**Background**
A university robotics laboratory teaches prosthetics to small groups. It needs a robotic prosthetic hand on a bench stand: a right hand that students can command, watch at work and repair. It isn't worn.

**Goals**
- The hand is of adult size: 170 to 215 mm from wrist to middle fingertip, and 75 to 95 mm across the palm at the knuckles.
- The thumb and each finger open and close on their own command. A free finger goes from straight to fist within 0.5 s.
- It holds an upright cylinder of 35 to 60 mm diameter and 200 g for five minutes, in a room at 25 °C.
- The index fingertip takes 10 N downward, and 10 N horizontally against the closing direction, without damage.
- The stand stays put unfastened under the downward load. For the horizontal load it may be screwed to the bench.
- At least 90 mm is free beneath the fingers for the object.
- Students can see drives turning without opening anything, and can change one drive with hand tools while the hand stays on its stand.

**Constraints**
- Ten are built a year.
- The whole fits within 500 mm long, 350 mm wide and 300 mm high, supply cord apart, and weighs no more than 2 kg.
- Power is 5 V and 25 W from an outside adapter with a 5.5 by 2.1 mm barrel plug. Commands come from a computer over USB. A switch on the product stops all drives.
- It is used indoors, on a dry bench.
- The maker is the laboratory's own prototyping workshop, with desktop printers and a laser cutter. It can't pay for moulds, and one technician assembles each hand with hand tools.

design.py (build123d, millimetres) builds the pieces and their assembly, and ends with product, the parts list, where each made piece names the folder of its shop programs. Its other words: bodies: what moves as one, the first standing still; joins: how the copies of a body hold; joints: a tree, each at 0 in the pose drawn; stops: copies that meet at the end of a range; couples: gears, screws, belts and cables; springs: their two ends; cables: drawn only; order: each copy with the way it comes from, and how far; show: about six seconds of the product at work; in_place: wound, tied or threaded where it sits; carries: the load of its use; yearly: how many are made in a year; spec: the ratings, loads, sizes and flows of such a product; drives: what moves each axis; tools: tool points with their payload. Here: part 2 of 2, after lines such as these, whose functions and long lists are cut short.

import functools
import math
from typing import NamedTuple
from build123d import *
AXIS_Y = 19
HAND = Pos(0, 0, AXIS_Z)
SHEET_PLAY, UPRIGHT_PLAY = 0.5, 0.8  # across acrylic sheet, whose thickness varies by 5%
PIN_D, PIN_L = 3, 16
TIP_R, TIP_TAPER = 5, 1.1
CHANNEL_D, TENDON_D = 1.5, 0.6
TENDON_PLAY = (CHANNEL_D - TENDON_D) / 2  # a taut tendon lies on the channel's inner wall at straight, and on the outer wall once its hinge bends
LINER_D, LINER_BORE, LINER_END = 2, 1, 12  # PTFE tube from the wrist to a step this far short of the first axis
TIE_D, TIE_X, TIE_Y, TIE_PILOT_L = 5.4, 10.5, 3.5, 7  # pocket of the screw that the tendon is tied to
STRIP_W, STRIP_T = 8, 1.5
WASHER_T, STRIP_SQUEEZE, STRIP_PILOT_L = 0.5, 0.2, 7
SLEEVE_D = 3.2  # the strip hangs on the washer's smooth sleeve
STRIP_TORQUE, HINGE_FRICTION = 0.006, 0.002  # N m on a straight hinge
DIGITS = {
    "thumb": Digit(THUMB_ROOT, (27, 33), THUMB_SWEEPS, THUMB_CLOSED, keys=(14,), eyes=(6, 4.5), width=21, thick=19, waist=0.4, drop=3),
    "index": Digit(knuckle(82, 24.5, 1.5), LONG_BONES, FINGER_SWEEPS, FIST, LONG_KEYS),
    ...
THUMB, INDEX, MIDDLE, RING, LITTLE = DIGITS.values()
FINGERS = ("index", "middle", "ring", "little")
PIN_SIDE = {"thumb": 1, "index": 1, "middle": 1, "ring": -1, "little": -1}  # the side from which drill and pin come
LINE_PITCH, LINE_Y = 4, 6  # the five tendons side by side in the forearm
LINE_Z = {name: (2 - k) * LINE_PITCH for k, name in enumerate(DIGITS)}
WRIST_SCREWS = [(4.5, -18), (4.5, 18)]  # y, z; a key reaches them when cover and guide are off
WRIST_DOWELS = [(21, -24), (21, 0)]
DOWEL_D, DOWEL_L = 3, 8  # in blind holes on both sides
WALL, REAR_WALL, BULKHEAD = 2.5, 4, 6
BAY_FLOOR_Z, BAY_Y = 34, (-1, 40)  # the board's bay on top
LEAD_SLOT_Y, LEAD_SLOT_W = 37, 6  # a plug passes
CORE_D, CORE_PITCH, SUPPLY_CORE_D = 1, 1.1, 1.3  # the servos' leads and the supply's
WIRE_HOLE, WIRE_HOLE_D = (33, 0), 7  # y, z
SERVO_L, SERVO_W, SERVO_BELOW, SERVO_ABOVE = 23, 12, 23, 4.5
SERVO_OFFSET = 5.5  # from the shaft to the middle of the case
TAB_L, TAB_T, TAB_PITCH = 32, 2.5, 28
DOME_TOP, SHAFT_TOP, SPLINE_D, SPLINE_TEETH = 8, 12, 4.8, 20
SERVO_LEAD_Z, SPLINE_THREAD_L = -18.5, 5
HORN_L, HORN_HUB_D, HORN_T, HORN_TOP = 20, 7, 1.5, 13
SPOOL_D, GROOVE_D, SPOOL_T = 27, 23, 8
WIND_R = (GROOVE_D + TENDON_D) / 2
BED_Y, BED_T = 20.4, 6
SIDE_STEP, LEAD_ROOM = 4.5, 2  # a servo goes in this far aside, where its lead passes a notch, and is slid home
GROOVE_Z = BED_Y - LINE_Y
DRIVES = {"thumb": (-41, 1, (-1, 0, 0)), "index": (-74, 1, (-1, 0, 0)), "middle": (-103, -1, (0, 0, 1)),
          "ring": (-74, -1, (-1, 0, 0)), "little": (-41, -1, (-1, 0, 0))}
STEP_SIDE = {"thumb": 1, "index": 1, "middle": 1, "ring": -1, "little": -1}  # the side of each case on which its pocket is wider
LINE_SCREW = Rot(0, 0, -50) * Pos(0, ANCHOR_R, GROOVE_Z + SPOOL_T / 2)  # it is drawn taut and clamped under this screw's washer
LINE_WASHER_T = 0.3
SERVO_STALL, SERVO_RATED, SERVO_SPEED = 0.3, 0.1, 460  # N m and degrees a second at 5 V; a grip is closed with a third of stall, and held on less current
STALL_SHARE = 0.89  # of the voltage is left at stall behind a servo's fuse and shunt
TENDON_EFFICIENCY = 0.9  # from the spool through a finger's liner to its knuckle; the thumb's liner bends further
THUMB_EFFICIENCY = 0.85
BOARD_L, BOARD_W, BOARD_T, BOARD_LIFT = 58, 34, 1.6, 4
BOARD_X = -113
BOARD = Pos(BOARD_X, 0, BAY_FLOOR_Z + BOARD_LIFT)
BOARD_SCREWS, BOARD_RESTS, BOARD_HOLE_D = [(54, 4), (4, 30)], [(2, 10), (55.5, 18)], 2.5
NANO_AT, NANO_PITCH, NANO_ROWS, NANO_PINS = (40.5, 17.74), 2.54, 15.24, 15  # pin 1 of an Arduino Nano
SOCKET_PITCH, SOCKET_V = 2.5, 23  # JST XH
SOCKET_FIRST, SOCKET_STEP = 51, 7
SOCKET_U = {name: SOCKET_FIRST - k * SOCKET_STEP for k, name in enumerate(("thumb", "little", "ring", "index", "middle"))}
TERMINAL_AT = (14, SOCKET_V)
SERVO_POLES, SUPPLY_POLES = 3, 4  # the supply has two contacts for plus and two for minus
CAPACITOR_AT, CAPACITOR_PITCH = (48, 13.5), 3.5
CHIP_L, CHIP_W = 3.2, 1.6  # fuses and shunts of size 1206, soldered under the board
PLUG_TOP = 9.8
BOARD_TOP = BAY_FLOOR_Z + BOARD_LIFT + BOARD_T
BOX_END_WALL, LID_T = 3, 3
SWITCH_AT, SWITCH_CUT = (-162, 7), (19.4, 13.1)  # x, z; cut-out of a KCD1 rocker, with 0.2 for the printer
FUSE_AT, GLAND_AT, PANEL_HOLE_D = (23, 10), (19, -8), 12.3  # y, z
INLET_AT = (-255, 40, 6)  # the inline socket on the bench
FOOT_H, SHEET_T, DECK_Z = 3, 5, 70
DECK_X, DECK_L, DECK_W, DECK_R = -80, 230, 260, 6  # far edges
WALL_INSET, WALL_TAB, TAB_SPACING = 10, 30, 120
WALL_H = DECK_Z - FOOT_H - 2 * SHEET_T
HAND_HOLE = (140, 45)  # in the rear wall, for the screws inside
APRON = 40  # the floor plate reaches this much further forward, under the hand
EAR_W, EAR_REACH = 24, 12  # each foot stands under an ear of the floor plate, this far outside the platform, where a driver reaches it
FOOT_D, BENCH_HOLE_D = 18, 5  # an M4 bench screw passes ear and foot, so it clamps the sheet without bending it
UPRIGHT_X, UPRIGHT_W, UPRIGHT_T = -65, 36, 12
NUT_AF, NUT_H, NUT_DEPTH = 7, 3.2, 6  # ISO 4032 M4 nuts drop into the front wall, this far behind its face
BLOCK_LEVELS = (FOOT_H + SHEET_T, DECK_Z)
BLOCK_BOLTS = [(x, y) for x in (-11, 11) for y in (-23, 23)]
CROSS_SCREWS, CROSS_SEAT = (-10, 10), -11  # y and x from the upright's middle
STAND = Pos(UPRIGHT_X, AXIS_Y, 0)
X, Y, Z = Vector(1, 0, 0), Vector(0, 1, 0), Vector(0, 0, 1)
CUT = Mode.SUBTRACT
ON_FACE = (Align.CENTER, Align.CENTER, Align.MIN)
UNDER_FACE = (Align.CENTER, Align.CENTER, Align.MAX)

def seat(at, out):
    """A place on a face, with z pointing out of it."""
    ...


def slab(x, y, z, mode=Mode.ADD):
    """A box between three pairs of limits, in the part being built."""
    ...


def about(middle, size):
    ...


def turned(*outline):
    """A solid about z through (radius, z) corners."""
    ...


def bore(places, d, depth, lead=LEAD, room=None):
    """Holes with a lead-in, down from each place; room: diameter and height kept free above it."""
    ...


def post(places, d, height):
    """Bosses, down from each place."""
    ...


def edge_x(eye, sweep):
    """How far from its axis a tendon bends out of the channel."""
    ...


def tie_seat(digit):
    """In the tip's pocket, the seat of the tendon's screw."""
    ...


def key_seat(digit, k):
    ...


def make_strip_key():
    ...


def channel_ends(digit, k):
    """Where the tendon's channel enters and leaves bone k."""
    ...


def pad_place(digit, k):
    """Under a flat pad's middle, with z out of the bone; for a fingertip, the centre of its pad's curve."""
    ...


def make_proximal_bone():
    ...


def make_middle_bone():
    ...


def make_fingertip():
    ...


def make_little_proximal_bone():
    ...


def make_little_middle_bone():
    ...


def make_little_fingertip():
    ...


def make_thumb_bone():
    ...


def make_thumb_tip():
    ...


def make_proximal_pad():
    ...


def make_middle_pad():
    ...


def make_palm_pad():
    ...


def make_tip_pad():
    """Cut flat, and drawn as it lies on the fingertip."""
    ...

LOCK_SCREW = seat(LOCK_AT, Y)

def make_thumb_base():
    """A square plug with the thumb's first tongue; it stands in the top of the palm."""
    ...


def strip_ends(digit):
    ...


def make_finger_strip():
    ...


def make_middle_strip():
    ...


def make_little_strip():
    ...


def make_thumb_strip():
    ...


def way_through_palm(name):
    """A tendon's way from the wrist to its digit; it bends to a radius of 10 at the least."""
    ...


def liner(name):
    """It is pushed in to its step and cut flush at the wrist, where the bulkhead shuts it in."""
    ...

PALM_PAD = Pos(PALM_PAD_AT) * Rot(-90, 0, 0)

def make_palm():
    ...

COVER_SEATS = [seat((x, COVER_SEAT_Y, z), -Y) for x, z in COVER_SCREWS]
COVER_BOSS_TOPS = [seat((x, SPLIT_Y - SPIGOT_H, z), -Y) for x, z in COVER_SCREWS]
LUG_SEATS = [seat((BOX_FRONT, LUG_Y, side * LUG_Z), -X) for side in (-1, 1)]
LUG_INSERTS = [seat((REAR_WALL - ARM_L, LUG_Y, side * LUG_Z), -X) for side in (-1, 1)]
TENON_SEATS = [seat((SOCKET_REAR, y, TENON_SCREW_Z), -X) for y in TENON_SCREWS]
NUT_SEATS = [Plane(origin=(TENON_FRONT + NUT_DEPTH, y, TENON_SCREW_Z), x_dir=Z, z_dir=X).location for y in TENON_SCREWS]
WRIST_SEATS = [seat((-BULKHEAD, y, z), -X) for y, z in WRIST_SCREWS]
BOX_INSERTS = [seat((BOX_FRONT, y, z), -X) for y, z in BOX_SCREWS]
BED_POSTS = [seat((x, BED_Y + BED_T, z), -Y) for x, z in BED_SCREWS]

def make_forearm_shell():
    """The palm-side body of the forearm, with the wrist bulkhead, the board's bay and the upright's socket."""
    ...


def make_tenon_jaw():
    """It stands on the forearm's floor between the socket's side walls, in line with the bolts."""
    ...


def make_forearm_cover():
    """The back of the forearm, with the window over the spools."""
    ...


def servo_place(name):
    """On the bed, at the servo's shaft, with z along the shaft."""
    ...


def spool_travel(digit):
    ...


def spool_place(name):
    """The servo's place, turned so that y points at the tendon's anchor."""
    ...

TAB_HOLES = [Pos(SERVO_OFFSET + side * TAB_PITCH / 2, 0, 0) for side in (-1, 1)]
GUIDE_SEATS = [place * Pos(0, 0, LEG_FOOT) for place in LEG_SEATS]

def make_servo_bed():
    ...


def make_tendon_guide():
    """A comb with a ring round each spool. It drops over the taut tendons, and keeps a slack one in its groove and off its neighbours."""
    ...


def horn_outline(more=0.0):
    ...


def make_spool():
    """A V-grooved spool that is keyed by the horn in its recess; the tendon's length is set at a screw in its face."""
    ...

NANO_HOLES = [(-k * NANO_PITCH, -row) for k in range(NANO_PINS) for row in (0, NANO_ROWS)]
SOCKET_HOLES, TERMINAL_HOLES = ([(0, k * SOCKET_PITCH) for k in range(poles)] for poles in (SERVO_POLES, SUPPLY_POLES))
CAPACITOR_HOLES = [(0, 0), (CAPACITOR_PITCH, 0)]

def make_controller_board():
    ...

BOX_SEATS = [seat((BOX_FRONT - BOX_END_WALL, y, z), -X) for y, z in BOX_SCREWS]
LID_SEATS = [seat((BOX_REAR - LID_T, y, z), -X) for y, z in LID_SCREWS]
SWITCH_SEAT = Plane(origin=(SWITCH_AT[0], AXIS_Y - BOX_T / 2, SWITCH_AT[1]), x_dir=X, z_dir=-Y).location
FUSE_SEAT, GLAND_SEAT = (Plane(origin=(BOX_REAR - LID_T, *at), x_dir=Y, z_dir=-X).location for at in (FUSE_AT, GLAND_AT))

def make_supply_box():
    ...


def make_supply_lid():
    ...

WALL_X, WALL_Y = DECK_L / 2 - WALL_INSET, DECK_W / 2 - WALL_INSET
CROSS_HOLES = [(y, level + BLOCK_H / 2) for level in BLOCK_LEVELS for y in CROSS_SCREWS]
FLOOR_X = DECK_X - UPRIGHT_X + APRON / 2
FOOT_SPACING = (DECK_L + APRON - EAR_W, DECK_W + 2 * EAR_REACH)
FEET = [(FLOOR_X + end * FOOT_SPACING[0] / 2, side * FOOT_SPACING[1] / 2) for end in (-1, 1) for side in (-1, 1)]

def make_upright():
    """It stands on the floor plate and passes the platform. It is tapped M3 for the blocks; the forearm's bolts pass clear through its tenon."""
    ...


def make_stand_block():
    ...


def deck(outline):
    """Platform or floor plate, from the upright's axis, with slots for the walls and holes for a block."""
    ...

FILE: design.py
def make_platform():
    with BuildSketch() as outline:
        with Locations((DECK_X - UPRIGHT_X, 0)):
            RectangleRounded(DECK_L, DECK_W, DECK_R)
        RectangleRounded(UPRIGHT_T + 3, UPRIGHT_W + 3, 2, mode=CUT)
    return deck(outline.sketch)


def make_floor_plate():
    with BuildSketch() as outline:
        with Locations((FLOOR_X, 0)):
            Rectangle(DECK_L + APRON, DECK_W)
            with GridLocations(FOOT_SPACING[0], 0, 2, 1):
                SlotCenterToCenter(FOOT_SPACING[1], EAR_W, rotation=90)
        fillet(outline.vertices().sort_by_distance((FLOOR_X, 0))[:4], DECK_R)
        with Locations(*FEET):
            Circle(BENCH_HOLE_D / 2, mode=CUT)
    return deck(outline.sketch)


def wall(length, hand_hole=False):
    with BuildPart() as part:
        with BuildSketch():
            Rectangle(length, WALL_H)
            with GridLocations(TAB_SPACING, 0, 2, 1):
                Rectangle(WALL_TAB, WALL_H + 2 * SHEET_T)
            if hand_hole:
                SlotOverall(*HAND_HOLE, mode=CUT)
        extrude(amount=SHEET_T)
    return part.part


def make_end_wall():
    return wall(2 * WALL_Y + SHEET_T)


def make_rear_wall():
    return wall(2 * WALL_Y + SHEET_T, hand_hole=True)


def make_side_wall():
    return wall(2 * WALL_X - SHEET_T - SHEET_PLAY)


# ---------------------------------------------------------------- bought parts

def spline(more=0.0):
    with BuildSketch() as teeth:
        radii = (SPLINE_D / 2, SPLINE_D / 2 - 0.25)
        Polygon(*[(radii[k % 2] + more) * X.rotate(Axis.Z, k * 180 / SPLINE_TEETH) for k in range(2 * SPLINE_TEETH)], align=None)
    return teeth.sketch


def make_servo_case():
    with BuildPart() as part:
        slab(about(SERVO_OFFSET, SERVO_L), about(0, SERVO_W), (-SERVO_BELOW, SERVO_ABOVE))
        fillet(part.edges().filter_by(Axis.Z), 1)
        slab(about(SERVO_OFFSET, TAB_L), about(0, SERVO_W), (0, TAB_T))
        post([Pos(0, 0, DOME_TOP)], SERVO_W - 0.4, DOME_TOP - SERVO_ABOVE)
        post([Pos(6, 0, DOME_TOP)], 5.5, DOME_TOP - SERVO_ABOVE)
        bore([hole * Pos(0, 0, TAB_T) for hole in TAB_HOLES], 2.2, TAB_T, lead=0)
        bore([Pos(0, 0, DOME_TOP)], SPLINE_D + 0.1, 6, lead=0)
    return part.part


def make_servo_output():
    with BuildPart() as part:
        post([Pos(0, 0, DOME_TOP + 0.5)], SPLINE_D, 6.4)
        extrude(Pos(0, 0, DOME_TOP + 0.5) * spline(), amount=SHAFT_TOP - DOME_TOP - 0.5, dir=Z)
        bore([Pos(0, 0, SHAFT_TOP)], 2.5, SPLINE_THREAD_L, lead=0)
    return part.part


def make_servo_horn():
    with BuildPart() as part:
        extrude(Pos(0, 0, HORN_TOP) * horn_outline(), amount=HORN_T, dir=-Z)
        post([Pos(0, 0, HORN_TOP)], HORN_HUB_D, HORN_TOP - DOME_TOP - 0.7)
        extrude(Pos(0, 0, SHAFT_TOP) * spline(0.02), amount=SHAFT_TOP, dir=-Z, mode=CUT)
        bore([Pos(0, 0, HORN_TOP)], 2.7, HORN_T, lead=0)
    return part.part


def leads(holes, d):
    """Pins down through the board."""
    post([Pos(*at) for at in holes], d, BOARD_T + 1.5)


def make_nano():
    with BuildPart() as part:
        middle = -(NANO_PINS - 1) * NANO_PITCH / 2
        for row in (0, -NANO_ROWS):
            slab(about(middle, NANO_PINS * NANO_PITCH), about(row, NANO_PITCH), (0, 2.5))
        slab(about(middle, 43.2), about(-NANO_ROWS / 2, 17.8), (2.5, 4.1))
        slab((-41, -32), about(-NANO_ROWS / 2, 7.6), (4.1, 8))  # mini USB
        slab((-41, -35), about(-NANO_ROWS / 2, 6.8), (4.6, 7.6), CUT)
        with Locations(Pos(-22, -NANO_ROWS / 2, 4.1) * Rot(0, 0, 45)):
            Box(7, 7, 1, align=ON_FACE)
        slab((-14, -10), about(-NANO_ROWS / 2, 6), (4.1, 6))  # reset button
        leads(NANO_HOLES, 0.8)
    return part.part


def xh_socket(holes):
    span = holes[-1][1]
    with BuildPart() as part:
        slab((-2.35, 3.4), about(span / 2, span + 4.9), (0, 7))
        slab((-1.6, 2.6), about(span / 2, span + 3.4), (2, 7), CUT)
        slab((-2.35, 0), about(span / 2, span - 1), (3, 7), CUT)  # keyway
        leads(holes, 0.8)
    return part.part


def xh_plug(holes):
    span = holes[-1][1]
    with BuildPart() as part:
        slab((-1.62, 2.62), about(span / 2, span + 3.44), (2, PLUG_TOP))
        slab((-2.3, 0), about(span / 2, span - 1.2), (3.2, PLUG_TOP))  # key
        slab((-1.6, 2.6), about(span / 2, span + 4.8), (PLUG_TOP - 1, PLUG_TOP))
    return part.part


def make_servo_socket():
    return xh_socket(SOCKET_HOLES)


def make_servo_plug():
    return xh_plug(SOCKET_HOLES)


def make_terminal():
    return xh_socket(TERMINAL_HOLES)


def make_supply_plug():
    return xh_plug(TERMINAL_HOLES)


def make_capacitor():
    with BuildPart() as part:
        with Locations((CAPACITOR_PITCH / 2, 0)):
            Cylinder(4, 9, align=ON_FACE)
        fillet(part.edges().group_by(Axis.Z)[-1], 0.6)
        leads(CAPACITOR_HOLES, 0.6)
    return part.part


def chip(height):
    """It hangs from the board's underside."""
    with BuildPart() as part:
        Box(CHIP_L, CHIP_W, height, align=UNDER_FACE)
    return part.part


def make_servo_fuse():
    return chip(0.8)


def make_servo_shunt():
    return chip(0.6)


def make_rocker_switch():
    with BuildPart() as part:
        Box(21, 15, 2, align=ON_FACE)
        Box(19, 12.7, 11, align=UNDER_FACE)
        with BuildSketch(Plane.XZ):
            Polygon((-8.3, 2), (8.3, 2), (8.3, 5.1), (-8.3, 3.1), align=None)
        extrude(amount=5, both=True)
        with Locations((-3.5, 0, -11), (3.5, 0, -11)):
            Box(0.8, 4.8, 6.1, align=UNDER_FACE)
    return part.part


def make_fuse_holder():
    with BuildPart() as part:
        add(turned((0, -24), (5, -24), (5, -11), (6, -11), (6, 0), (7.5, 0), (7.5, 2), (6, 2), (6, 9), (0, 9)))
        slab(about(0, 0.5), about(0, 3), (-29, -24))
        slab((4.5, 5.5), about(0, 3), (-22, -13))
    return part.part


def make_cable_gland():
    with BuildPart() as part:
        add(turned((2.5, -8), (6, -8), (6, 5.5), (8.35, 5.5), (8.35, 16), (8, 17), (6, 22), (2.5, 22)))
        with BuildSketch():
            RegularPolygon(7.5, 6, major_radius=False)
            Circle(2.5, mode=CUT)
        extrude(amount=3.5)
    return part.part


def nut(d, across_flats, height):
    with BuildPart() as part:
        with BuildSketch():
            RegularPolygon(across_flats / 2, 6, major_radius=False)
            Circle(d / 2, mode=CUT)
        extrude(amount=height)
    return part.part


def make_panel_nut():
    return nut(12, 15, 3)


def make_inlet():
    """Inline socket for a 5.5 x 2.1 barrel plug."""
    return turned((0, 0), (3, 0), (4, 10), (6, 12), (6, 36), (2.85, 36), (2.85, 26), (1, 26), (1, 34), (0, 34))


def tapping_screw(d, length):
    head, high = 0.95 * d, 0.83 * d
    with BuildPart() as part:
        add(turned((0, -length), (0.1 * d, -length), (d / 2, 0.8 * d - length), (d / 2, 0), (head, 0), (head, 0.55 * high), (0.65 * d, high), (0, high)))
        with Locations(Pos(0, 0, high), Pos(0, 0, high) * Rot(0, 0, 90)):
            Box(d, 0.22 * d, 0.55 * high, align=UNDER_FACE, mode=CUT)
    return part.part


def socket_screw(d, length, head, key):
    """head: its outline above the seat."""
    with BuildPart() as part:
        add(turned((0, -length), (0.38 * d, -length), (d / 2, 0.12 * d - length), (d / 2, 0), *head, (0, head[-1][1])))
        with BuildSketch(Plane.XY.offset(head[-1][1])):
            RegularPolygon(key / 2, 6, major_radius=False)
        extrude(amount=-0.55 * head[-1][1], mode=CUT)
    return part.part


def cap_screw(d, length):
    r, key = {2: (1.9, 1.5), 2.5: (2.25, 2), 3: (2.75, 2.5), 4: (3.5, 3)}[d]
    return socket_screw(d, length, [(r, 0), (r, 0.9 * d), (r - 0.1 * d, d)], key)


def button_screw(length):
    return socket_screw(3, length, [(2.85, 0), (2.85, 0.25), (2.6, 0.66), (2, 1.3), (1.3, 1.65)], 2)


def dowel(d, length):
    r, c = d / 2, d / 10
    return turned((0, 0), (r - c, 0), (r, c), (r, length - c), (r - c, length), (0, length))


def ring(inner, outer, z0, z1):
    return turned((inner / 2, z0), (outer / 2, z0), (outer / 2, z1), (inner / 2, z1))


def make_strip_washer():
    sleeve = STRIP_T - STRIP_SQUEEZE
    return turned((1.15, -sleeve), (SLEEVE_D / 2, -sleeve), (SLEEVE_D / 2, 0), (3, 0), (3, WASHER_T), (1.15, WASHER_T))


def make_foot():
    return ring(BENCH_HOLE_D, FOOT_D, -FOOT_H, 0)


# ---------------------------------------------------------------- assembly

SERVOS = [HAND * servo_place(name) for name in DIGITS]
SPOOLS = [HAND * spool_place(name) for name in DIGITS]
STRIP_ENDS = [HAND * end * Pos(0, 0, STRIP_T - STRIP_SQUEEZE) for digit in DIGITS.values() for end in strip_ends(digit)]
ON_BOARD = HAND * BOARD * Pos(0, 0, BOARD_T)
UNDER_BOARD = [HAND * BOARD * Pos(SOCKET_U[name] - SOCKET_STEP / 2, SOCKET_V, 0) for name in DIGITS]  # beside the pins of each servo's socket
CASE = Pos(DECK_X, AXIS_Y, FOOT_H + SHEET_T + WALL_H / 2)
LONG = (INDEX, MIDDLE, RING)
INLET = seat(INLET_AT, -X)

if __name__ == "__main__":
    proximal_bone, middle_bone, fingertip, finger_strip = make_proximal_bone(), make_middle_bone(), make_fingertip(), make_finger_strip()
    servo_case, servo_output, servo_horn, spool = make_servo_case(), make_servo_output(), make_servo_horn(), make_spool()
    stand_block, side_wall, foot = make_stand_block(), make_side_wall(), make_foot()
    servo_socket, servo_plug, panel_nut = make_servo_socket(), make_servo_plug(), make_panel_nut()
    servo_fuse, servo_shunt = make_servo_fuse(), make_servo_shunt()
    proximal_pad, middle_pad, tip_pad, strip_key = make_proximal_pad(), make_middle_pad(), make_tip_pad(), make_strip_key()
    hinge_pin, wrist_dowel = dowel(PIN_D, PIN_L), dowel(DOWEL_D, DOWEL_L)
    strip_washer, line_washer = make_strip_washer(), ring(2.2, 5, 0, LINE_WASHER_T)
    insert_m3, insert_m25, insert_m2 = ring(3, 4, -6, 0), ring(2.5, 3.5, -5, 0), ring(2, 3, -4, 0)
    strip_screw, tab_screw, short_screw = tapping_screw(2.2, 8), tapping_screw(2, 8), tapping_screw(2.2, 6.5)
    case_screw, bed_screw = tapping_screw(2.2, 9.5), tapping_screw(2.9, 13)
    lug_screw, cover_screw, wrist_screw = cap_screw(2.5, 8), cap_screw(2.5, 10), cap_screw(3, 12)
    line_screw, tenon_screw, tenon_nut = cap_screw(2, 4), cap_screw(4, 30), nut(4, NUT_AF, NUT_H)
    stand_screw, cross_screw, box_screw = button_screw(10), button_screw(14), button_screw(8)

    assembly = Compound(children=[
        STAND * Pos(0, 0, FOOT_H) * make_floor_plate(),  # Floor plate-1
        STAND * Pos(0, 0, DECK_Z - SHEET_T) * make_platform(),  # Platform-1
        CASE * Plane.YZ.offset(WALL_X - SHEET_T / 2).location * make_end_wall(),  # End wall-1
        CASE * Plane.YZ.offset(-WALL_X - SHEET_T / 2).location * make_rear_wall(),  # Rear wall-1
        *[CASE * Plane.XZ.offset(side * WALL_Y - SHEET_T / 2).location * side_wall for side in (-1, 1)],  # Side wall
        *[STAND * Pos(x, y, FOOT_H) * foot for x, y in FEET],  # Foot
        *[STAND * Pos(0, 0, level) * stand_block for level in BLOCK_LEVELS],  # Stand block
        *[STAND * seat((x, y, level), -Z) * insert_m3 for level in BLOCK_LEVELS for x, y in BLOCK_BOLTS],  # Block insert
        *[STAND * seat((x, y, level - SHEET_T), -Z) * stand_screw for level in BLOCK_LEVELS for x, y in BLOCK_BOLTS],  # Block screw
        STAND * make_upright(),  # Upright-1
        *[STAND * seat((CROSS_SEAT, y, z), -X) * cross_screw for y, z in CROSS_HOLES],  # Cross screw

        HAND * make_forearm_shell(),  # Forearm shell-1
        *[HAND * place * tenon_nut for place in NUT_SEATS],  # Tenon nut
        HAND * make_tenon_jaw(),  # Tenon jaw-1
        *[HAND * place * tenon_screw for place in TENON_SEATS],  # Tenon screw
        HAND * make_forearm_cover(),  # Forearm cover-1
        *[HAND * place * insert_m25 for place in COVER_BOSS_TOPS],  # Cover insert
        *[HAND * place * cover_screw for place in COVER_SEATS],  # Cover screw
        *[HAND * place * insert_m25 for place in LUG_INSERTS],  # Lug insert
        *[HAND * place * lug_screw for place in LUG_SEATS],  # Lug screw

        HAND * make_palm(),  # Palm-1
        *[HAND * seat((0, y, z), -X) * insert_m3 for y, z in WRIST_SCREWS],  # Wrist insert
        *[HAND * seat((-DOWEL_L / 2, y, z), X) * wrist_dowel for y, z in WRIST_DOWELS],  # Wrist dowel
        *[HAND * place * wrist_screw for place in WRIST_SEATS],  # Wrist screw
        HAND * PALM_PAD * make_palm_pad(),  # Palm pad-1
        HAND * liner("thumb"),  # Thumb liner-1
        HAND * liner("index"),  # Index liner-1
        HAND * liner("middle"),  # Middle liner-1
        HAND * liner("ring"),  # Ring liner-1
        HAND * liner("little"),  # Little liner-1
        HAND * THUMB.root * make_thumb_base(),  # Thumb base-1
        HAND * THUMB.root * LOCK_SCREW * case_screw,  # Thumb lock screw-1
        HAND * THUMB.frames[0] * make_thumb_bone(),  # Thumb bone-1
        HAND * THUMB.frames[1] * make_thumb_tip(),  # Thumb tip-1
        *[HAND * digit.frames[0] * proximal_bone for digit in LONG],  # Proximal bone
        *[HAND * digit.frames[1] * middle_bone for digit in LONG],  # Middle bone
        *[HAND * digit.frames[2] * fingertip for digit in LONG],  # Fingertip
        HAND * LITTLE.frames[0] * make_little_proximal_bone(),  # Little proximal bone-1
        HAND * LITTLE.frames[1] * make_little_middle_bone(),  # Little middle bone-1
        HAND * LITTLE.frames[2] * make_little_fingertip(),  # Little fingertip-1
        *[HAND * frame * Pos(0, 0, -PIN_L / 2) * hinge_pin for digit in DIGITS.values() for frame in digit.frames],  # Hinge pin
        *[HAND * digit.frames[-1] * tie_seat(digit) * short_screw for digit in DIGITS.values()],  # Tie screw
        *[HAND * digit.frames[0] * pad_place(digit, 0) * proximal_pad for digit in (*LONG, LITTLE)],  # Proximal pad
        *[HAND * digit.frames[1] * pad_place(digit, 1) * middle_pad for digit in (*LONG, LITTLE)],  # Middle pad
        *[HAND * digit.frames[-1] * pad_place(digit, len(digit.keys)) * tip_pad for digit in DIGITS.values()],  # Tip pad
        *[HAND * frame * key_seat(digit, k) * strip_key for digit in DIGITS.values() for k, frame in enumerate(digit.frames[:-1])],  # Strip key
        HAND * THUMB.root * make_thumb_strip(),  # Thumb strip-1
        *[HAND * digit.root * finger_strip for digit in (INDEX, RING)],  # Finger strip
        HAND * MIDDLE.root * make_middle_strip(),  # Middle strip-1
        HAND * LITTLE.root * make_little_strip(),  # Little strip-1
        *[end * strip_washer for end in STRIP_ENDS],  # Strip washer
        *[end * Pos(0, 0, WASHER_T) * strip_screw for end in STRIP_ENDS],  # Strip screw

        HAND * make_servo_bed(),  # Servo bed-1
        *[HAND * place * Pos(0, 0, BED_T) * bed_screw for place in BED_POSTS],  # Bed screw
        HAND * make_tendon_guide(),  # Tendon guide-1
        *[HAND * place * case_screw for place in GUIDE_SEATS],  # Guide screw
        *[place * servo_case for place in SERVOS],  # Servo case
        *[place * hole * Pos(0, 0, TAB_T) * tab_screw for place in SERVOS for hole in TAB_HOLES],  # Tab screw
        *[place * servo_output for place in SPOOLS],  # Servo output
        *[place * servo_horn for place in SPOOLS],  # Servo horn
        *[place * spool for place in SPOOLS],  # Spool
        *[place * Pos(0, 0, GROOVE_Z + SPOOL_T / 2) * cover_screw for place in SPOOLS],  # Spool screw
        *[place * LINE_SCREW * insert_m2 for place in SPOOLS],  # Line insert
        *[place * LINE_SCREW * line_washer for place in SPOOLS],  # Line washer
        *[place * LINE_SCREW * Pos(0, 0, LINE_WASHER_T) * line_screw for place in SPOOLS],  # Line screw

        HAND * BOARD * make_controller_board(),  # Controller board-1
        *[ON_BOARD * Pos(*at) * short_screw for at in BOARD_SCREWS],  # Board screw
        ON_BOARD * Pos(*NANO_AT) * make_nano(),  # Controller module-1
        *[ON_BOARD * Pos(SOCKET_U[name], SOCKET_V) * servo_socket for name in DIGITS],  # Servo socket
        *[ON_BOARD * Pos(SOCKET_U[name], SOCKET_V) * servo_plug for name in DIGITS],  # Servo plug
        ON_BOARD * Pos(*TERMINAL_AT) * make_terminal(),  # Supply terminal-1
        ON_BOARD * Pos(*TERMINAL_AT) * make_supply_plug(),  # Supply plug-1
        ON_BOARD * Pos(*CAPACITOR_AT) * make_capacitor(),  # Bulk capacitor-1
        *[place * Pos(0, SOCKET_PITCH, 0) * servo_fuse for place in UNDER_BOARD],  # Servo fuse
        *[place * Pos(0, 2 * SOCKET_PITCH, 0) * servo_shunt for place in UNDER_BOARD],  # Servo shunt

        HAND * make_supply_box(),  # Supply box-1
        *[HAND * place * insert_m3 for place in BOX_INSERTS],  # Box insert
        *[HAND * place * box_screw for place in BOX_SEATS],  # Box screw
        HAND * SWITCH_SEAT * make_rocker_switch(),  # Stop switch-1
        HAND * make_supply_lid(),  # Supply lid-1
        *[HAND * place * case_screw for place in LID_SEATS],  # Lid screw
        HAND * FUSE_SEAT * make_fuse_holder(),  # Fuse holder-1
        HAND * GLAND_SEAT * make_cable_gland(),  # Cable gland-1
        *[HAND * place * Pos(0, 0, -LID_T - 4) * panel_nut for place in (FUSE_SEAT, GLAND_SEAT)],  # Panel nut
        INLET * make_inlet(),  # Supply inlet-1
    ])


# ---------------------------------------------------------------- product

ORANGE, RED, BLACK = "#f27a1e plastic", "#cf2f2a plastic", "black plastic"
STRIPS = {"thumb": "Thumb strip-1", "index": "Finger strip-1", "middle": "Middle strip-1", "ring": "Finger strip-2", "little": "Little strip-1"}
BONES = {"thumb": ["Thumb bone-1", "Thumb tip-1"],
         **{name: [f"Proximal bone-{n}", f"Middle bone-{n}", f"Fingertip-{n}"] for n, name in enumerate(FINGERS[:3], 1)},
         "little": ["Little proximal bone-1", "Little middle bone-1", "Little fingertip-1"]}
CARRIERS = {name: ["Thumb base-1" if name == "thumb" else "Palm-1", *BONES[name][:-1]] for name in DIGITS}  # what each bone is hinged on
LINKS = {name: [f"{name} {link}" for link in (("bone", "tip") if name == "thumb" else ("proximal", "middle", "tip"))] for name in DIGITS}
HINGES = {name: [f"{name} {hinge}" for hinge in (("root", "end") if name == "thumb" else ("knuckle", "mid", "end"))] for name in DIGITS}
NUMBER = {name: n for n, name in enumerate(DIGITS, 1)}
KEYS = {bone_name: f"Strip key-{n}" for n, bone_name in enumerate(sum((bones[:-1] for bones in BONES.values()), []), 1)}
PADS = {**{BONES[name][k]: f"{pad}-{n}" for k, pad in enumerate(("Proximal pad", "Middle pad")) for n, name in enumerate(FINGERS, 1)},
        **{BONES[name][-1]: f"Tip pad-{n}" for name, n in NUMBER.items()}}
LINERS = {name: f"{name.title()} liner" for name in DIGITS}
PINS = {bone_name: f"Hinge pin-{n}" for n, bone_name in enumerate(sum(BONES.values(), []), 1)}


def made(name, material, finish, **more):
    return name, {"folder": name.lower().replace(" ", "_"), "material": material, "finish": finish, **more}


def bought(what, *names, **more):
    return [(name, {"bought": what, **more}) for name in names]


def copies(name, first, last=None):
    return [f"{name}-{n}" for n in (range(first, last + 1) if last else range(1, first + 1))]


def xyz(v):
    return [round(c, 4) for c in Vector(v)]


def spot(body, frame, at, way):
    """A point of a cable and its direction, given in a frame."""
    start = (frame * Pos(at)).position
    return [body, xyz(start), xyz(((frame * Pos(Vector(at) + Vector(way))).position - start).normalized())]


def fixed(*points, frame=HAND):
    return [spot("frame", frame, at, way) for at, way in points]


def tendon(name):
    """From its screw on the spool, through guide, bulkhead, liner and bones, to its screw in the tip."""
    digit, (x, side, _) = DIGITS[name], DRIVES[name]
    face = GROOVE_Z + (SPOOL_T + TENDON_D) / 2
    anchor = [spot(f"{name} spool", HAND * spool_place(name), at, way) for at, way in (
        ((4, 6.4, face + 0.1), (-1, 0.4, 0)), ((0.2, 8, face - 2), -Z), ((side * 0.6, 9.7, GROOVE_Z), Y), ((-side * 1.5, WIND_R, GROOVE_Z), -side * X))]
    way = way_through_palm(name)
    through = fixed(((x, LINE_Y, LINE_Z[name]), X), ((-BULKHEAD, LINE_Y, LINE_Z[name]), X), *[(way @ (k / 8), way % (k / 8)) for k in range(9)])
    lie = Y * TENDON_PLAY * (0.9 if digit.curl else -0.9)
    through += fixed((Vector(-edge_x(digit.eyes[0], digit.sweeps[0]), digit.eyes[0]) + lie, X), frame=HAND * digit.root)
    for k, (link, frame) in enumerate(zip(LINKS[name], digit.frames)):
        start, end = channel_ends(digit, k)
        last = Vector(TIE_X - 2, TIE_Y + TENDON_D) if link == LINKS[name][-1] else end + lie
        through += [spot(link, HAND * frame, at, end - start) for at in (start + lie, last)]
    return {"d": TENDON_D, "finish": "white plastic", "through": [*anchor, *through]}


def over_the_edge(u, pole, across):
    """A core rises from its plug, and goes down behind the board."""
    x, top, rise, fall = BOARD_X + u, BOARD_TOP + PLUG_TOP, SOCKET_V + pole * SOCKET_PITCH, LEAD_SLOT_Y + across
    bend = (fall - rise) / 2
    return fixed(((x, rise, top), Z), ((x, rise + bend, top + bend), Y), ((x, fall, top), -Z), ((x, fall, BAY_FLOOR_Z - 1), -Z))


def servo_core(name, pole):
    """One of the three cores of a servo's flat lead (pulse, plus, ground). It is laid between the cases and taped to them before the bed goes in."""
    y, across = BED_Y - SERVO_LEAD_Z, (1 - pole) * CORE_PITCH
    route = {"thumb": [((-57.5, LEAD_SLOT_Y, 28.5), X), ((-35, y, 28.5), X), ((-30.6, y, 24.1), -Z)],
             "little": [((-64.5, 38, 27), (1, 0, -0.7)), ((-60, y, 20), -Z), ((-60, y, -3.5), -Z), ((-55.5, y, -8), X), ((-37, y, -8), X), ((-30.5, y, -15), -Z)],
             "ring": [((-70, 38, 26.5), (1, 0, -0.3)), ((-62.2, y, 18), -Z), ((-62.2, y, -10), -Z)],
             "index": [((-76, 38, 23.8), X), ((-68.3, y, 23.8), X), ((-64.3, y, 19.8), -Z)],
             "middle": [((-94, y, 20), -Z), ((-94, y, -18), -Z), ((-98.5, y, -22.5), -X)]}[name]
    end = spot("frame", HAND * servo_place(name), (SERVO_OFFSET - SERVO_L / 2, 0, SERVO_LEAD_Z - across), X)
    return {"d": CORE_D, "finish": ("#e08a1e rubber", "red rubber", "#3a2216 rubber")[pole],
            "through": [*over_the_edge(SOCKET_U[name], pole, across), *fixed(*route, frame=HAND * Pos(0, across, 0)), end]}


def supply_core(pole):
    """From the supply's plug down and back into the supply box: poles 0 and 1 go to the switch, 2 and 3 to the cord's minus."""
    across, pair = (1.5 - pole) * (SUPPLY_CORE_D + 0.1), (pole % 2 - 0.5) * (SUPPLY_CORE_D + 0.1)
    y, z = WIRE_HOLE
    down = fixed(((-101, 36, 22), (-0.4, 0, -1)), ((-112, 34, 8), (-0.7, 0, -0.7)), ((-122, y, z), -X), ((-132, y, z), -X), frame=HAND * Pos(0, across, 0))
    to_switch = [((-146, 34, -2), -X), ((-158, 24, -1), (-1, -1, 0.3)), ((SWITCH_AT[0] - 3.5, 12.5, SWITCH_AT[1]), (0, -1, 0.4))]
    to_cord = [((-146, 31, -7), (-1, 0, -0.3)), ((-157, 33, -9), -X), ((-164.5, 27, -11), (0, -1, -0.3)), ((-157, 21, -13), X), ((-144, 20, -13), X), ((-138, 14, -13), -Y),
               ((-144, 8, -13), -X), ((-187, GLAND_AT[0] - 0.9, GLAND_AT[1]), -X)]
    on = fixed(*(to_switch if pole < 2 else to_cord), frame=HAND * Pos(0, 0, pair))
    return {"d": SUPPLY_CORE_D, "finish": f"{'red' if pole < 2 else 'black'} rubber", "through": [*over_the_edge(TERMINAL_AT[0], pole, across), *down, *on]}


def wire(colour, *through):
    return {"d": 1.6, "finish": f"{colour} rubber", "through": [point for part in through for point in part]}


def joints(name):
    digit = DIGITS[name]
    hinges = [{"name": hinge, "type": "hinge", "on": on, "moves": link, "at": xyz((HAND * frame).position), "axis": xyz(Plane(frame).z_dir), "range": [-angle, full - angle]}
              for hinge, on, link, frame, angle, full in zip(HINGES[name], ["frame", *LINKS[name]], LINKS[name], digit.frames, digit.angles, digit.sweeps)]
    return [*hinges, {"name": f"{name} spool", "type": "hinge", "on": "frame", "moves": f"{name} spool", "at": xyz((HAND * servo_place(name)).position), "axis": xyz(DRIVES[name][1] * Y)}]

def couples(name):
    """The tendon sets the sum of a digit's angles, and the keyed lengths of its strip share that out."""
    digit, (first, *others) = DIGITS[name], HINGES[name]
    return [{"follows": joint, "drive": first, "ratio": travel / digit.closed[0], "cable": True}
            for joint, travel in zip([f"{name} spool", *others], [spool_travel(digit), *digit.closed[1:]])]


def drive(name):
    """What is left at the straight first hinge, where the tendon's lever is shortest, once strip and friction have taken their share."""
    digit = DIGITS[name]
    gearing = (THUMB_EFFICIENCY if digit is THUMB else TENDON_EFFICIENCY) * (digit.eyes[0] - TENDON_PLAY) / WIND_R
    left = lambda torque: round(torque * gearing - STRIP_TORQUE - HINGE_FRICTION, 3)
    return {"joint": HINGES[name][0], "by": [f"Servo case-{NUMBER[name]}", f"Servo output-{NUMBER[name]}"], "rated": left(SERVO_RATED),
            "peak": left(SERVO_STALL * STALL_SHARE), "speed": round(SERVO_SPEED * digit.closed[0] / spool_travel(digit))}


def tip_of(digit):
    return xyz((HAND * digit.frames[-1] * Pos(digit.bones[-1] - TIP_R, 0, 0)).position)


def on_tip(name):
    return [f"Tie screw-{NUMBER[name]}", f"Strip washer-{2 * NUMBER[name]}", f"Strip screw-{2 * NUMBER[name]}"]


def put(names, way, travel):
    return {"put": [names] if isinstance(names, str) else names, "from": xyz(way), "travel": travel}


def pinned(name, k):
    """A bone is slid over its tongue, its pin pressed in, and its pad glued on."""
    frame, bone_copy = Plane(DIGITS[name].frames[k]), BONES[name][k]
    steps = [put(bone_copy, frame.x_dir, 20), put(PINS[bone_copy], frame.z_dir * PIN_SIDE[name], 25)]
    return steps + [put(PADS[bone_copy], frame.y_dir, 10)] if bone_copy in PADS else steps


def strapped(name):
    """The key pockets are filled, and the strip is stretched over them; they cure with the digit straight."""
    n, digit = NUMBER[name], DIGITS[name]
    steps = [{"put": [KEYS[bone_copy] for bone_copy in BONES[name][:-1]], "in_place": "poured"}, put(STRIPS[name], -Plane(digit.frames[digit.curl > 0]).y_dir, 15)]
    for k, end in zip((2 * n - 1, 2 * n), strip_ends(digit)):
        steps += [put(f"Strip washer-{k}", Plane(end).z_dir, 10), put(f"Strip screw-{k}", Plane(end).z_dir, 15)]
    return steps


def stepped_in(name):
    """A servo is lowered beside its place, and slid home."""
    aside = Plane(servo_place(name)).y_dir * STEP_SIDE[name] * SIDE_STEP
    return {"put": [f"{part}-{NUMBER[name]}" for part in ("Servo case", "Servo output")], "path": [xyz(aside), xyz(-30 * Y)]}


def block_on(plate, n):
    return [put(f"Stand block-{n}", Z, 20), put(copies("Block insert", 4 * n - 3, 4 * n), -Z, 10), put(plate, -Z, 10), put(copies("Block screw", 4 * n - 3, 4 * n), -Z, 15)]


def pose(seconds, **curls):
    """Each digit named goes to that share of its closed angles."""
    return {"move": {HINGES[name][0]: (curl - DIGITS[name].curl) * DIGITS[name].closed[0] for name, curl in curls.items()}, "seconds": seconds}


WALLS = ["End wall-1", "Rear wall-1", "Side wall-1", "Side wall-2"]
SOLDERED = ["Controller module-1", "Supply terminal-1", "Bulk capacitor-1", *copies("Servo socket", 5)]
CHIPS = [*copies("Servo fuse", 5), *copies("Servo shunt", 5)]
SERVO = "MG92B metal-gear micro servo 5-6 V 0.3 N m, 180 degrees, with potentiometer"
M12 = {"d": 12, "pitch": 1.5}

product = {
    "name": "Printed tendon-driven prosthetic hand on a bench stand",
    "yearly": 10,
    "pieces": dict([
        *[made(name, "PETG", ORANGE) for name in ("Palm", "Proximal bone", "Middle bone", "Fingertip", "Little proximal bone", "Little middle bone",
                                                  "Little fingertip", "Thumb base", "Thumb bone", "Thumb tip", "Forearm shell", "Forearm cover")],
        *[made(name, "PETG", BLACK) for name in ("Servo bed", "Tendon guide", "Tenon jaw", "Supply box", "Supply lid")],
        *[made(name, "PETG", RED) for name in ("Spool", "Stand block")],
        *[made(name, "silicone", "clear", flexible=True) for name in ("Finger strip", "Middle strip", "Little strip", "Thumb strip")],
        *[made(name, "rubber NR", "#f27a1e rubber") for name in ("Proximal pad", "Middle pad", "Tip pad", "Palm pad")],
        *[made(name, "acrylic", "clear") for name in ("Platform", "Floor plate", "End wall", "Rear wall", "Side wall", "Upright")],
        made("Controller board", "FR4", "#1f2a6b plastic"),
        *bought(SERVO, "Servo case", finish=BLACK, grams=12.8),
        *bought(SERVO, "Servo output", finish="brass", grams=1, threads=[{"male": False, "d": 2.5, "pitch": 0.45, "from": [0, 0, SHAFT_TOP], "to": [0, 0, SHAFT_TOP - SPLINE_THREAD_L]}]),
        *bought("two-arm servo horn as supplied, 20 teeth, clipped to 20 long", "Servo horn", finish=BLACK, material="PA6", grams=0.3),
        *bought("Arduino Nano v3 module 5 V 0.1 W with USB", "Controller module", finish="#28357f plastic", grams=6),
        *bought("JST B3B-XH-A keyed socket 3 A", "Servo socket", finish=BLACK, material="PA6", grams=0.4),
        *bought("JST XHP-3 keyed plug 3 A", "Servo plug", finish=BLACK, material="PA6", grams=0.3),
        *bought("JST B4B-XH-A keyed socket, two 3 A contacts a pole", "Supply terminal", finish=BLACK, material="PA6", grams=0.5),
        *bought("JST XHP-4 keyed plug, two 3 A contacts a pole", "Supply plug", finish=BLACK, material="PA6", grams=0.4),
        *bought("electrolytic capacitor 470 uF 10 V, 8 x 9", "Bulk capacitor", finish="#23284d plastic", grams=0.8),
        *bought("resettable fuse 1206, 0.35 A hold, 0.75 A trip, 6 V", "Servo fuse", finish="#2f6b3a plastic", grams=0.01),
        *bought("shunt resistor 1206, 0.1 ohm 1%", "Servo shunt", finish=BLACK, grams=0.01),
        *bought("SWITCH rocker", "Stop switch", finish="#5560c0 plastic"),
        *bought("panel fuse holder with fuse 5 x 20 T2A", "Fuse holder", finish=BLACK, grams=6, threads=[{"male": True, **M12, "from": [0, 0, 0], "to": [0, 0, -11]}]),
        *bought("GLAND M12", "Cable gland", finish=BLACK),
        *bought("nylon lock nut M12x1.5, 15 across flats", "Panel nut", finish=BLACK, material="PA6", grams=0.4, threads=[{"male": False, **M12, "from": [0, 0, 0], "to": [0, 0, 3]}]),
        *bought("inline DC socket 5.5 x 2.1, 5 V 5 A", "Supply inlet", finish=BLACK, grams=7),
        *bought("ISO2338 3x16", "Hinge pin"),
        *bought("ISO2338 3x8", "Wrist dowel"),
        *bought("PTFE tube 2 x 1, cut to length", *LINERS.values(), finish="white plastic", material="PTFE", flexible=True, tube=LINER_D),
        *bought("clear RTV silicone adhesive, cured in place", "Strip key", finish="clear", material="silicone"),
        *bought("nylon shoulder washer, bore 2.3, sleeve 3.2 x 1.3, flange 6 x 0.5", "Strip washer", finish="clear", material="PA6"),
        *bought("ISO7089 M2", "Line washer"),
        *bought("ISO4032 M4", "Tenon nut"),
        *bought("TAPPING 2x8", "Tab screw"),
        *bought("TAPPING 2.2x6.5", "Board screw", "Tie screw"),
        *bought("TAPPING 2.2x8", "Strip screw"),
        *bought("TAPPING 2.2x9.5", "Thumb lock screw", "Guide screw", "Lid screw"),
        *bought("TAPPING 2.9x13", "Bed screw"),
        *bought("ISO4762 M2x4", "Line screw"),
        *bought("ISO4762 M2.5x8", "Lug screw"),
        *bought("ISO4762 M2.5x10", "Cover screw", "Spool screw"),  # the spool screws turn, and are set with thread-locker
        *bought("ISO4762 M3x12", "Wrist screw"),
        *bought("ISO4762 M4x30", "Tenon screw"),
        *bought("ISO7380 M3x8", "Box screw"),
        *bought("ISO7380 M3x10", "Block screw"),
        *bought("ISO7380 M3x14", "Cross screw"),
        *bought("INSERT M3x6", "Block insert", "Wrist insert", "Box insert"),
        *bought("INSERT M2.5x5", "Cover insert", "Lug insert"),
        *bought("INSERT M2x4", "Line insert"),
        *bought("self-adhesive rubber foot 18 x 3 with a hole of 5", "Foot", finish="black rubber", material="rubber"),
    ]),
    "bodies": {
        "frame": ["Floor plate-1"],
        **{link: [bone_copy, *(kind[bone_copy] for kind in (PINS, PADS, KEYS) if bone_copy in kind), *(on_tip(name) if link == LINKS[name][-1] else [])]
           for name in DIGITS for link, bone_copy in zip(LINKS[name], BONES[name])},
        **{f"{name} spool": [f"{part}-{n}" for part in ("Servo output", "Servo horn", "Spool", "Spool screw", "Line insert", "Line washer", "Line screw")] for name, n in NUMBER.items()},
    },
    "joins": [
        *[[pin, bone_copy, "press"] for bone_copy, pin in PINS.items()],
        *[[pad, carrier, "glue"] for carrier, pad in {**PADS, "Palm-1": "Palm pad-1"}.items()],  # cyanoacrylate
        *[[dowel_copy, "Palm-1", "glue"] for dowel_copy in copies("Wrist dowel", 2)],
        *[[f"Block insert-{n}", f"Stand block-{(n + 3) // 4}", "press"] for n in range(1, 9)],
        *[[insert, "Palm-1", "press"] for insert in copies("Wrist insert", 2)],
        *[[insert, "Forearm shell-1", "press"] for insert in copies("Box insert", 2) + copies("Cover insert", 2)],
        *[[insert, "Forearm cover-1", "press"] for insert in copies("Lug insert", 2)],
        *[[f"Line insert-{n}", f"Spool-{n}", "press"] for n in NUMBER.values()],
        # Solvent-free acrylic adhesive, which doesn't craze laser-cut edges; the feet are self-adhesive.
        *[[wall_copy, plate, "glue"] for wall_copy in WALLS for plate in ("Floor plate-1", "Platform-1")],
        *[[foot_copy, "Floor plate-1", "glue"] for foot_copy in copies("Foot", 4)],
        *[[part, "Controller board-1", "solder"] for part in CHIPS + SOLDERED],
        *[[f"Servo plug-{n}", f"Servo socket-{n}", "press"] for n in NUMBER.values()],  # a friction latch that pulls off by hand
        ["Supply plug-1", "Supply terminal-1", "press"],
        ["Stop switch-1", "Supply box-1", "snap"],
    ],
    "joints": [joint for name in DIGITS for joint in joints(name)],
    "stops": [{"joint": hinge, "at": -angle, "between": [bone_copy, carrier]}
              for name, digit in DIGITS.items() for hinge, angle, bone_copy, carrier in zip(HINGES[name], digit.angles, BONES[name], CARRIERS[name])],
    "couples": [couple for name in DIGITS for couple in couples(name)],
    "drives": [drive(name) for name in DIGITS],
    "springs": [{"copy": STRIPS[name], "from": ["frame", xyz(STRIP_ENDS[2 * n - 2].position)], "to": [LINKS[name][-1], xyz(STRIP_ENDS[2 * n - 1].position)]} for name, n in NUMBER.items()],
    # A grip closed with 0.1 N m pulls 7.6 N of tendon at the knuckle, and an empty fist takes 3 N of that. With the rest, the rubber pads hold an upright
    #   cylinder of 28 to 66 mm against the palm with 5 N of friction or more (coefficient 0.8), where 200 g needs 2 N.
    # That load is shared in a wrap grip; it is placed on the longest finger's tip, where it bends hinges and stand most
    "tools": [{"on": BONES["middle"][-1], "at": tip_of(MIDDLE), "payload_kg": 0.2}],
    # Servo rail: 5 V, 5 A from an outside adapter. Inline socket, two-core cord of 0.75 mm2, gland; plus passes the T2A fuse and the stop switch,
    #   which cuts all drives; minus goes straight on; each ends in two 22 AWG cores in the keyed plug on J1. Five servos take 1.7 A as a grip
    #   closes, 0.6 A to hold it and 4.5 A for a moment at stall; the fuse clears 4.2 A within two minutes, and a reversed supply through the diode D3.
    # Logic rail: 4.7 V, 30 mA from the servo rail through a diode, or from the module's USB port, which also brings the commands.
    # Motors: each servo holds its own driver and potentiometer, and takes 0.89 A at most. Its lead (pulse, plus, ground; 26 AWG) is cut to
    #   length and crimped into a keyed 3 A plug: J2 to J6 for thumb, little, ring, index and middle, from the module's pins D2 to D6. No brake or fan.
    # Grip force: each servo has a 0.1 ohm shunt in its ground, which the module reads on A4 to A0 against its 1.1 V reference. A digit closes
    #   until its servo takes 0.33 A (0.1 N m); after one second its set angle is eased back until it takes 0.12 A. The spool stays where it is:
    #   friction in the gears (estimated efficiency 0.65 each way) and the liner (0.9) now works for the grip, which slips back only under 0.11 A.
    #   With gears as free as 0.75 the tendon would still keep 6 N, and the pads 3 N of friction.
    # Heat: the module keeps each servo's mean current over five minutes, the time constant of its case, and holds that to 0.12 A whatever is
    #   commanded; from cold this allows 0.33 A for two minutes. That is 0.6 W a servo and 3 W in all, with air from intake to grille and bay over
    #   the cases: 54 C at most in a room of 25 C, where a servo bears 55 and PETG 70. Should the program hang, a stalled servo trips the
    #   resettable fuse in its plus (it holds 0.35 A, and is sure to trip at 0.75). The module's watchdog restarts the program, which first opens the hand.
    # Tendons: 0.6 mm braided polyethylene. A fist takes 32 mm (153 of the servo's 180 degrees, which leaves 5 mm for a line to settle), the thumb 17.
    "cables": [
        *[tendon(name) for name in DIGITS],
        *[servo_core(name, pole) for name in DIGITS for pole in range(SERVO_POLES)],
        *[supply_core(pole) for pole in range(SUPPLY_POLES)],
        wire("red", fixed(((SWITCH_AT[0] + 3.5, 12.5, SWITCH_AT[1]), Y), ((-152, 19, 8), X), ((-142, 17, 11), X), ((-136, 23, 12), Y),
                          ((-142, 29, 13), -X), ((-167, *FUSE_AT), -X))),  # the loops let the lid come 50 mm off
        wire("red", fixed(((-174, 28.7, FUSE_AT[1]), (0.5, 1, 0)), ((-169, 34, 2), -Z), ((-177, 24, -7), (-1, -0.6, 0)), ((-187, GLAND_AT[0] + 0.9, GLAND_AT[1]), -X))),
        {"d": 4.5, "finish": "black rubber", "through": [*fixed(((0, 0, -8), Z), ((0, 0, 24), Z), frame=HAND * GLAND_SEAT),
                                                        ["frame", [-240, 34, 130], [0, 0.3, -1]], ["frame", [-222, 40, 50], [0, 0, -1]], ["frame", list(INLET_AT), [-1, 0, 0]]]},
    ],
    "order": [
        *block_on("Floor plate-1", 1),
        put(copies("Foot", 4), -Z, 10),
        put("Upright-1", Z, 20),
        put(copies("Cross screw", 2), -X, 25),
        put(WALLS[:2], Z, 15), put(WALLS[2:], Z, 70),
        {"group": "platform", "steps": block_on("Platform-1", 2)},
        put("@platform", Z, 80),
        put(copies("Cross screw", 3, 4), -X, 25),
        {"group": "forearm", "steps": [put("Forearm shell-1", Z, 20), put(copies("Cover insert", 2), -Y, 10), put(copies("Box insert", 2), -X, 10),
                                       put(copies("Tenon nut", 2), Z, 12)]},
        put("@forearm", Z, 20),
        put("Tenon jaw-1", Z, 15), put(copies("Tenon screw", 2), -X, 85),
        # The supply's lead is laid through the empty shell and up through the bay's floor
        put("Supply box-1", -X, 10), put(copies("Box screw", 2), -X, 80), put("Stop switch-1", -Y, 25),
        {"group": "lid", "steps": [put("Supply lid-1", -X, 10), put(["Fuse holder-1", "Cable gland-1"], -X, 35), put(copies("Panel nut", 2), X, 30)]},
        put("@lid", -X, 35),
        put(copies("Lid screw", 4), -X, 15),
        put("Supply inlet-1", Z, 20),
        {"group": "thumb", "steps": [put("Thumb base-1", Z, 20), *pinned("thumb", 0), *pinned("thumb", 1), *strapped("thumb")]},
        {"group": "hand", "steps": [
            put("Palm-1", X, 20), put(copies("Wrist insert", 2), -X, 10), put(copies("Wrist dowel", 2), -X, 10), put("Palm pad-1", Y, 10),
            *[step for name in ("middle", "ring", "index", "little") for k in range(3) for step in pinned(name, k)],
            *[step for name in FINGERS for step in strapped(name)],
            put("@thumb", Z, 30), put("Thumb lock screw-1", Plane(THUMB.root).y_dir, 25),
            {"put": [f"{liner_name}-1" for liner_name in LINERS.values()], "in_place": "threaded"},
            # Each tendon is drawn through with a wire from its tip to the open wrist, and tied to its screw before that goes down into the pocket
            *[put(f"Tie screw-{n}", Plane(DIGITS[name].frames[-1]).y_dir, 20) for name, n in NUMBER.items()]]},
        put("@hand", X, 20),  # the tendons go ahead of it through the bulkhead's eyes
        put(copies("Wrist screw", 2), -X, 20),
        {"group": "bed", "steps": [put("Servo bed-1", -Y, 10), *[stepped_in(name) for name in DIGITS], put(copies("Tab screw", 10), -Y, 20)]},
        put("@bed", -Y, 60),
        put(copies("Bed screw", 3), -Y, 40),
        {"group": "board", "steps": [put("Controller board-1", Z, 10), put(CHIPS, -Z, 10), put(SOLDERED, Z, 15)]},
        put("@board", Z, 20),
        put(copies("Board screw", 2), Z, 20),
        put([*copies("Servo plug", 5), "Supply plug-1"], Z, 15),
        put(copies("Servo horn", 5), -Y, 25),
        *[step for n in NUMBER.values() for step in (
            {"group": f"spool {n}", "steps": [put(f"Spool-{n}", -Y, 10), put(f"Line insert-{n}", -Y, 10)]}, put(f"@spool {n}", -Y, 25))],
        put(copies("Spool screw", 5), -Y, 25),
        put(copies("Line washer", 5), -Y, 20), put(copies("Line screw", 5), -Y, 20),  # the tendons are set just taut, with the servos at open
        put("Tendon guide-1", -Y, 30), put(copies("Guide screw", 3), -Y, 30),
        {"group": "cover", "steps": [put("Forearm cover-1", -Y, 10), put(copies("Lug insert", 2), -X, 10)]},
        put("@cover", -Y, 30),
        put(copies("Cover screw", 2), -Y, 25), put(copies("Lug screw", 2), -X, 15),
    ],
    "show": [
        pose(0.5, middle=0),  # open
        pose(1.1, index=1, middle=1, ring=1, little=1, thumb=0.5),  # fist
        pose(0.7, index=0, middle=0),  # two fingers
        pose(0.7, ring=0, little=0, thumb=0),
        pose(1.0, index=0.9, thumb=0.92),  # pinch
        pose(1.0, index=0.55, middle=0.55, ring=0.55, little=0.55, thumb=0.7),  # wrap grip
        pose(1.0, index=0, middle=MIDDLE.curl, ring=0, little=0, thumb=0),
    ],
    "carries": [{"on": ["Middle bone-1", "Middle bone-3"], "newtons": 2}],
    # Standing free, it noses over at 16 N down on the index tip and tips at 12 N from the side, but its feet slide at about 7 N; for the full side load
    #   it is screwed to the bench through its four feet, with M4 screws and washers of a length to suit the bench.
    # 10 N down on the index tip is 2.6 N m at the upright's tenon: 4.5 MPa in its section, 10 at its root, and 190 N on each bolt.
    "spec": {"grams": 1500, "volts": 5, "watts": 25,
             "loads": [{"on": BONES["index"][-1], "newtons": 10, "way": way, "at": tip_of(INDEX)} for way in ([0, 0, -1], [0, -1, 0])]},
}
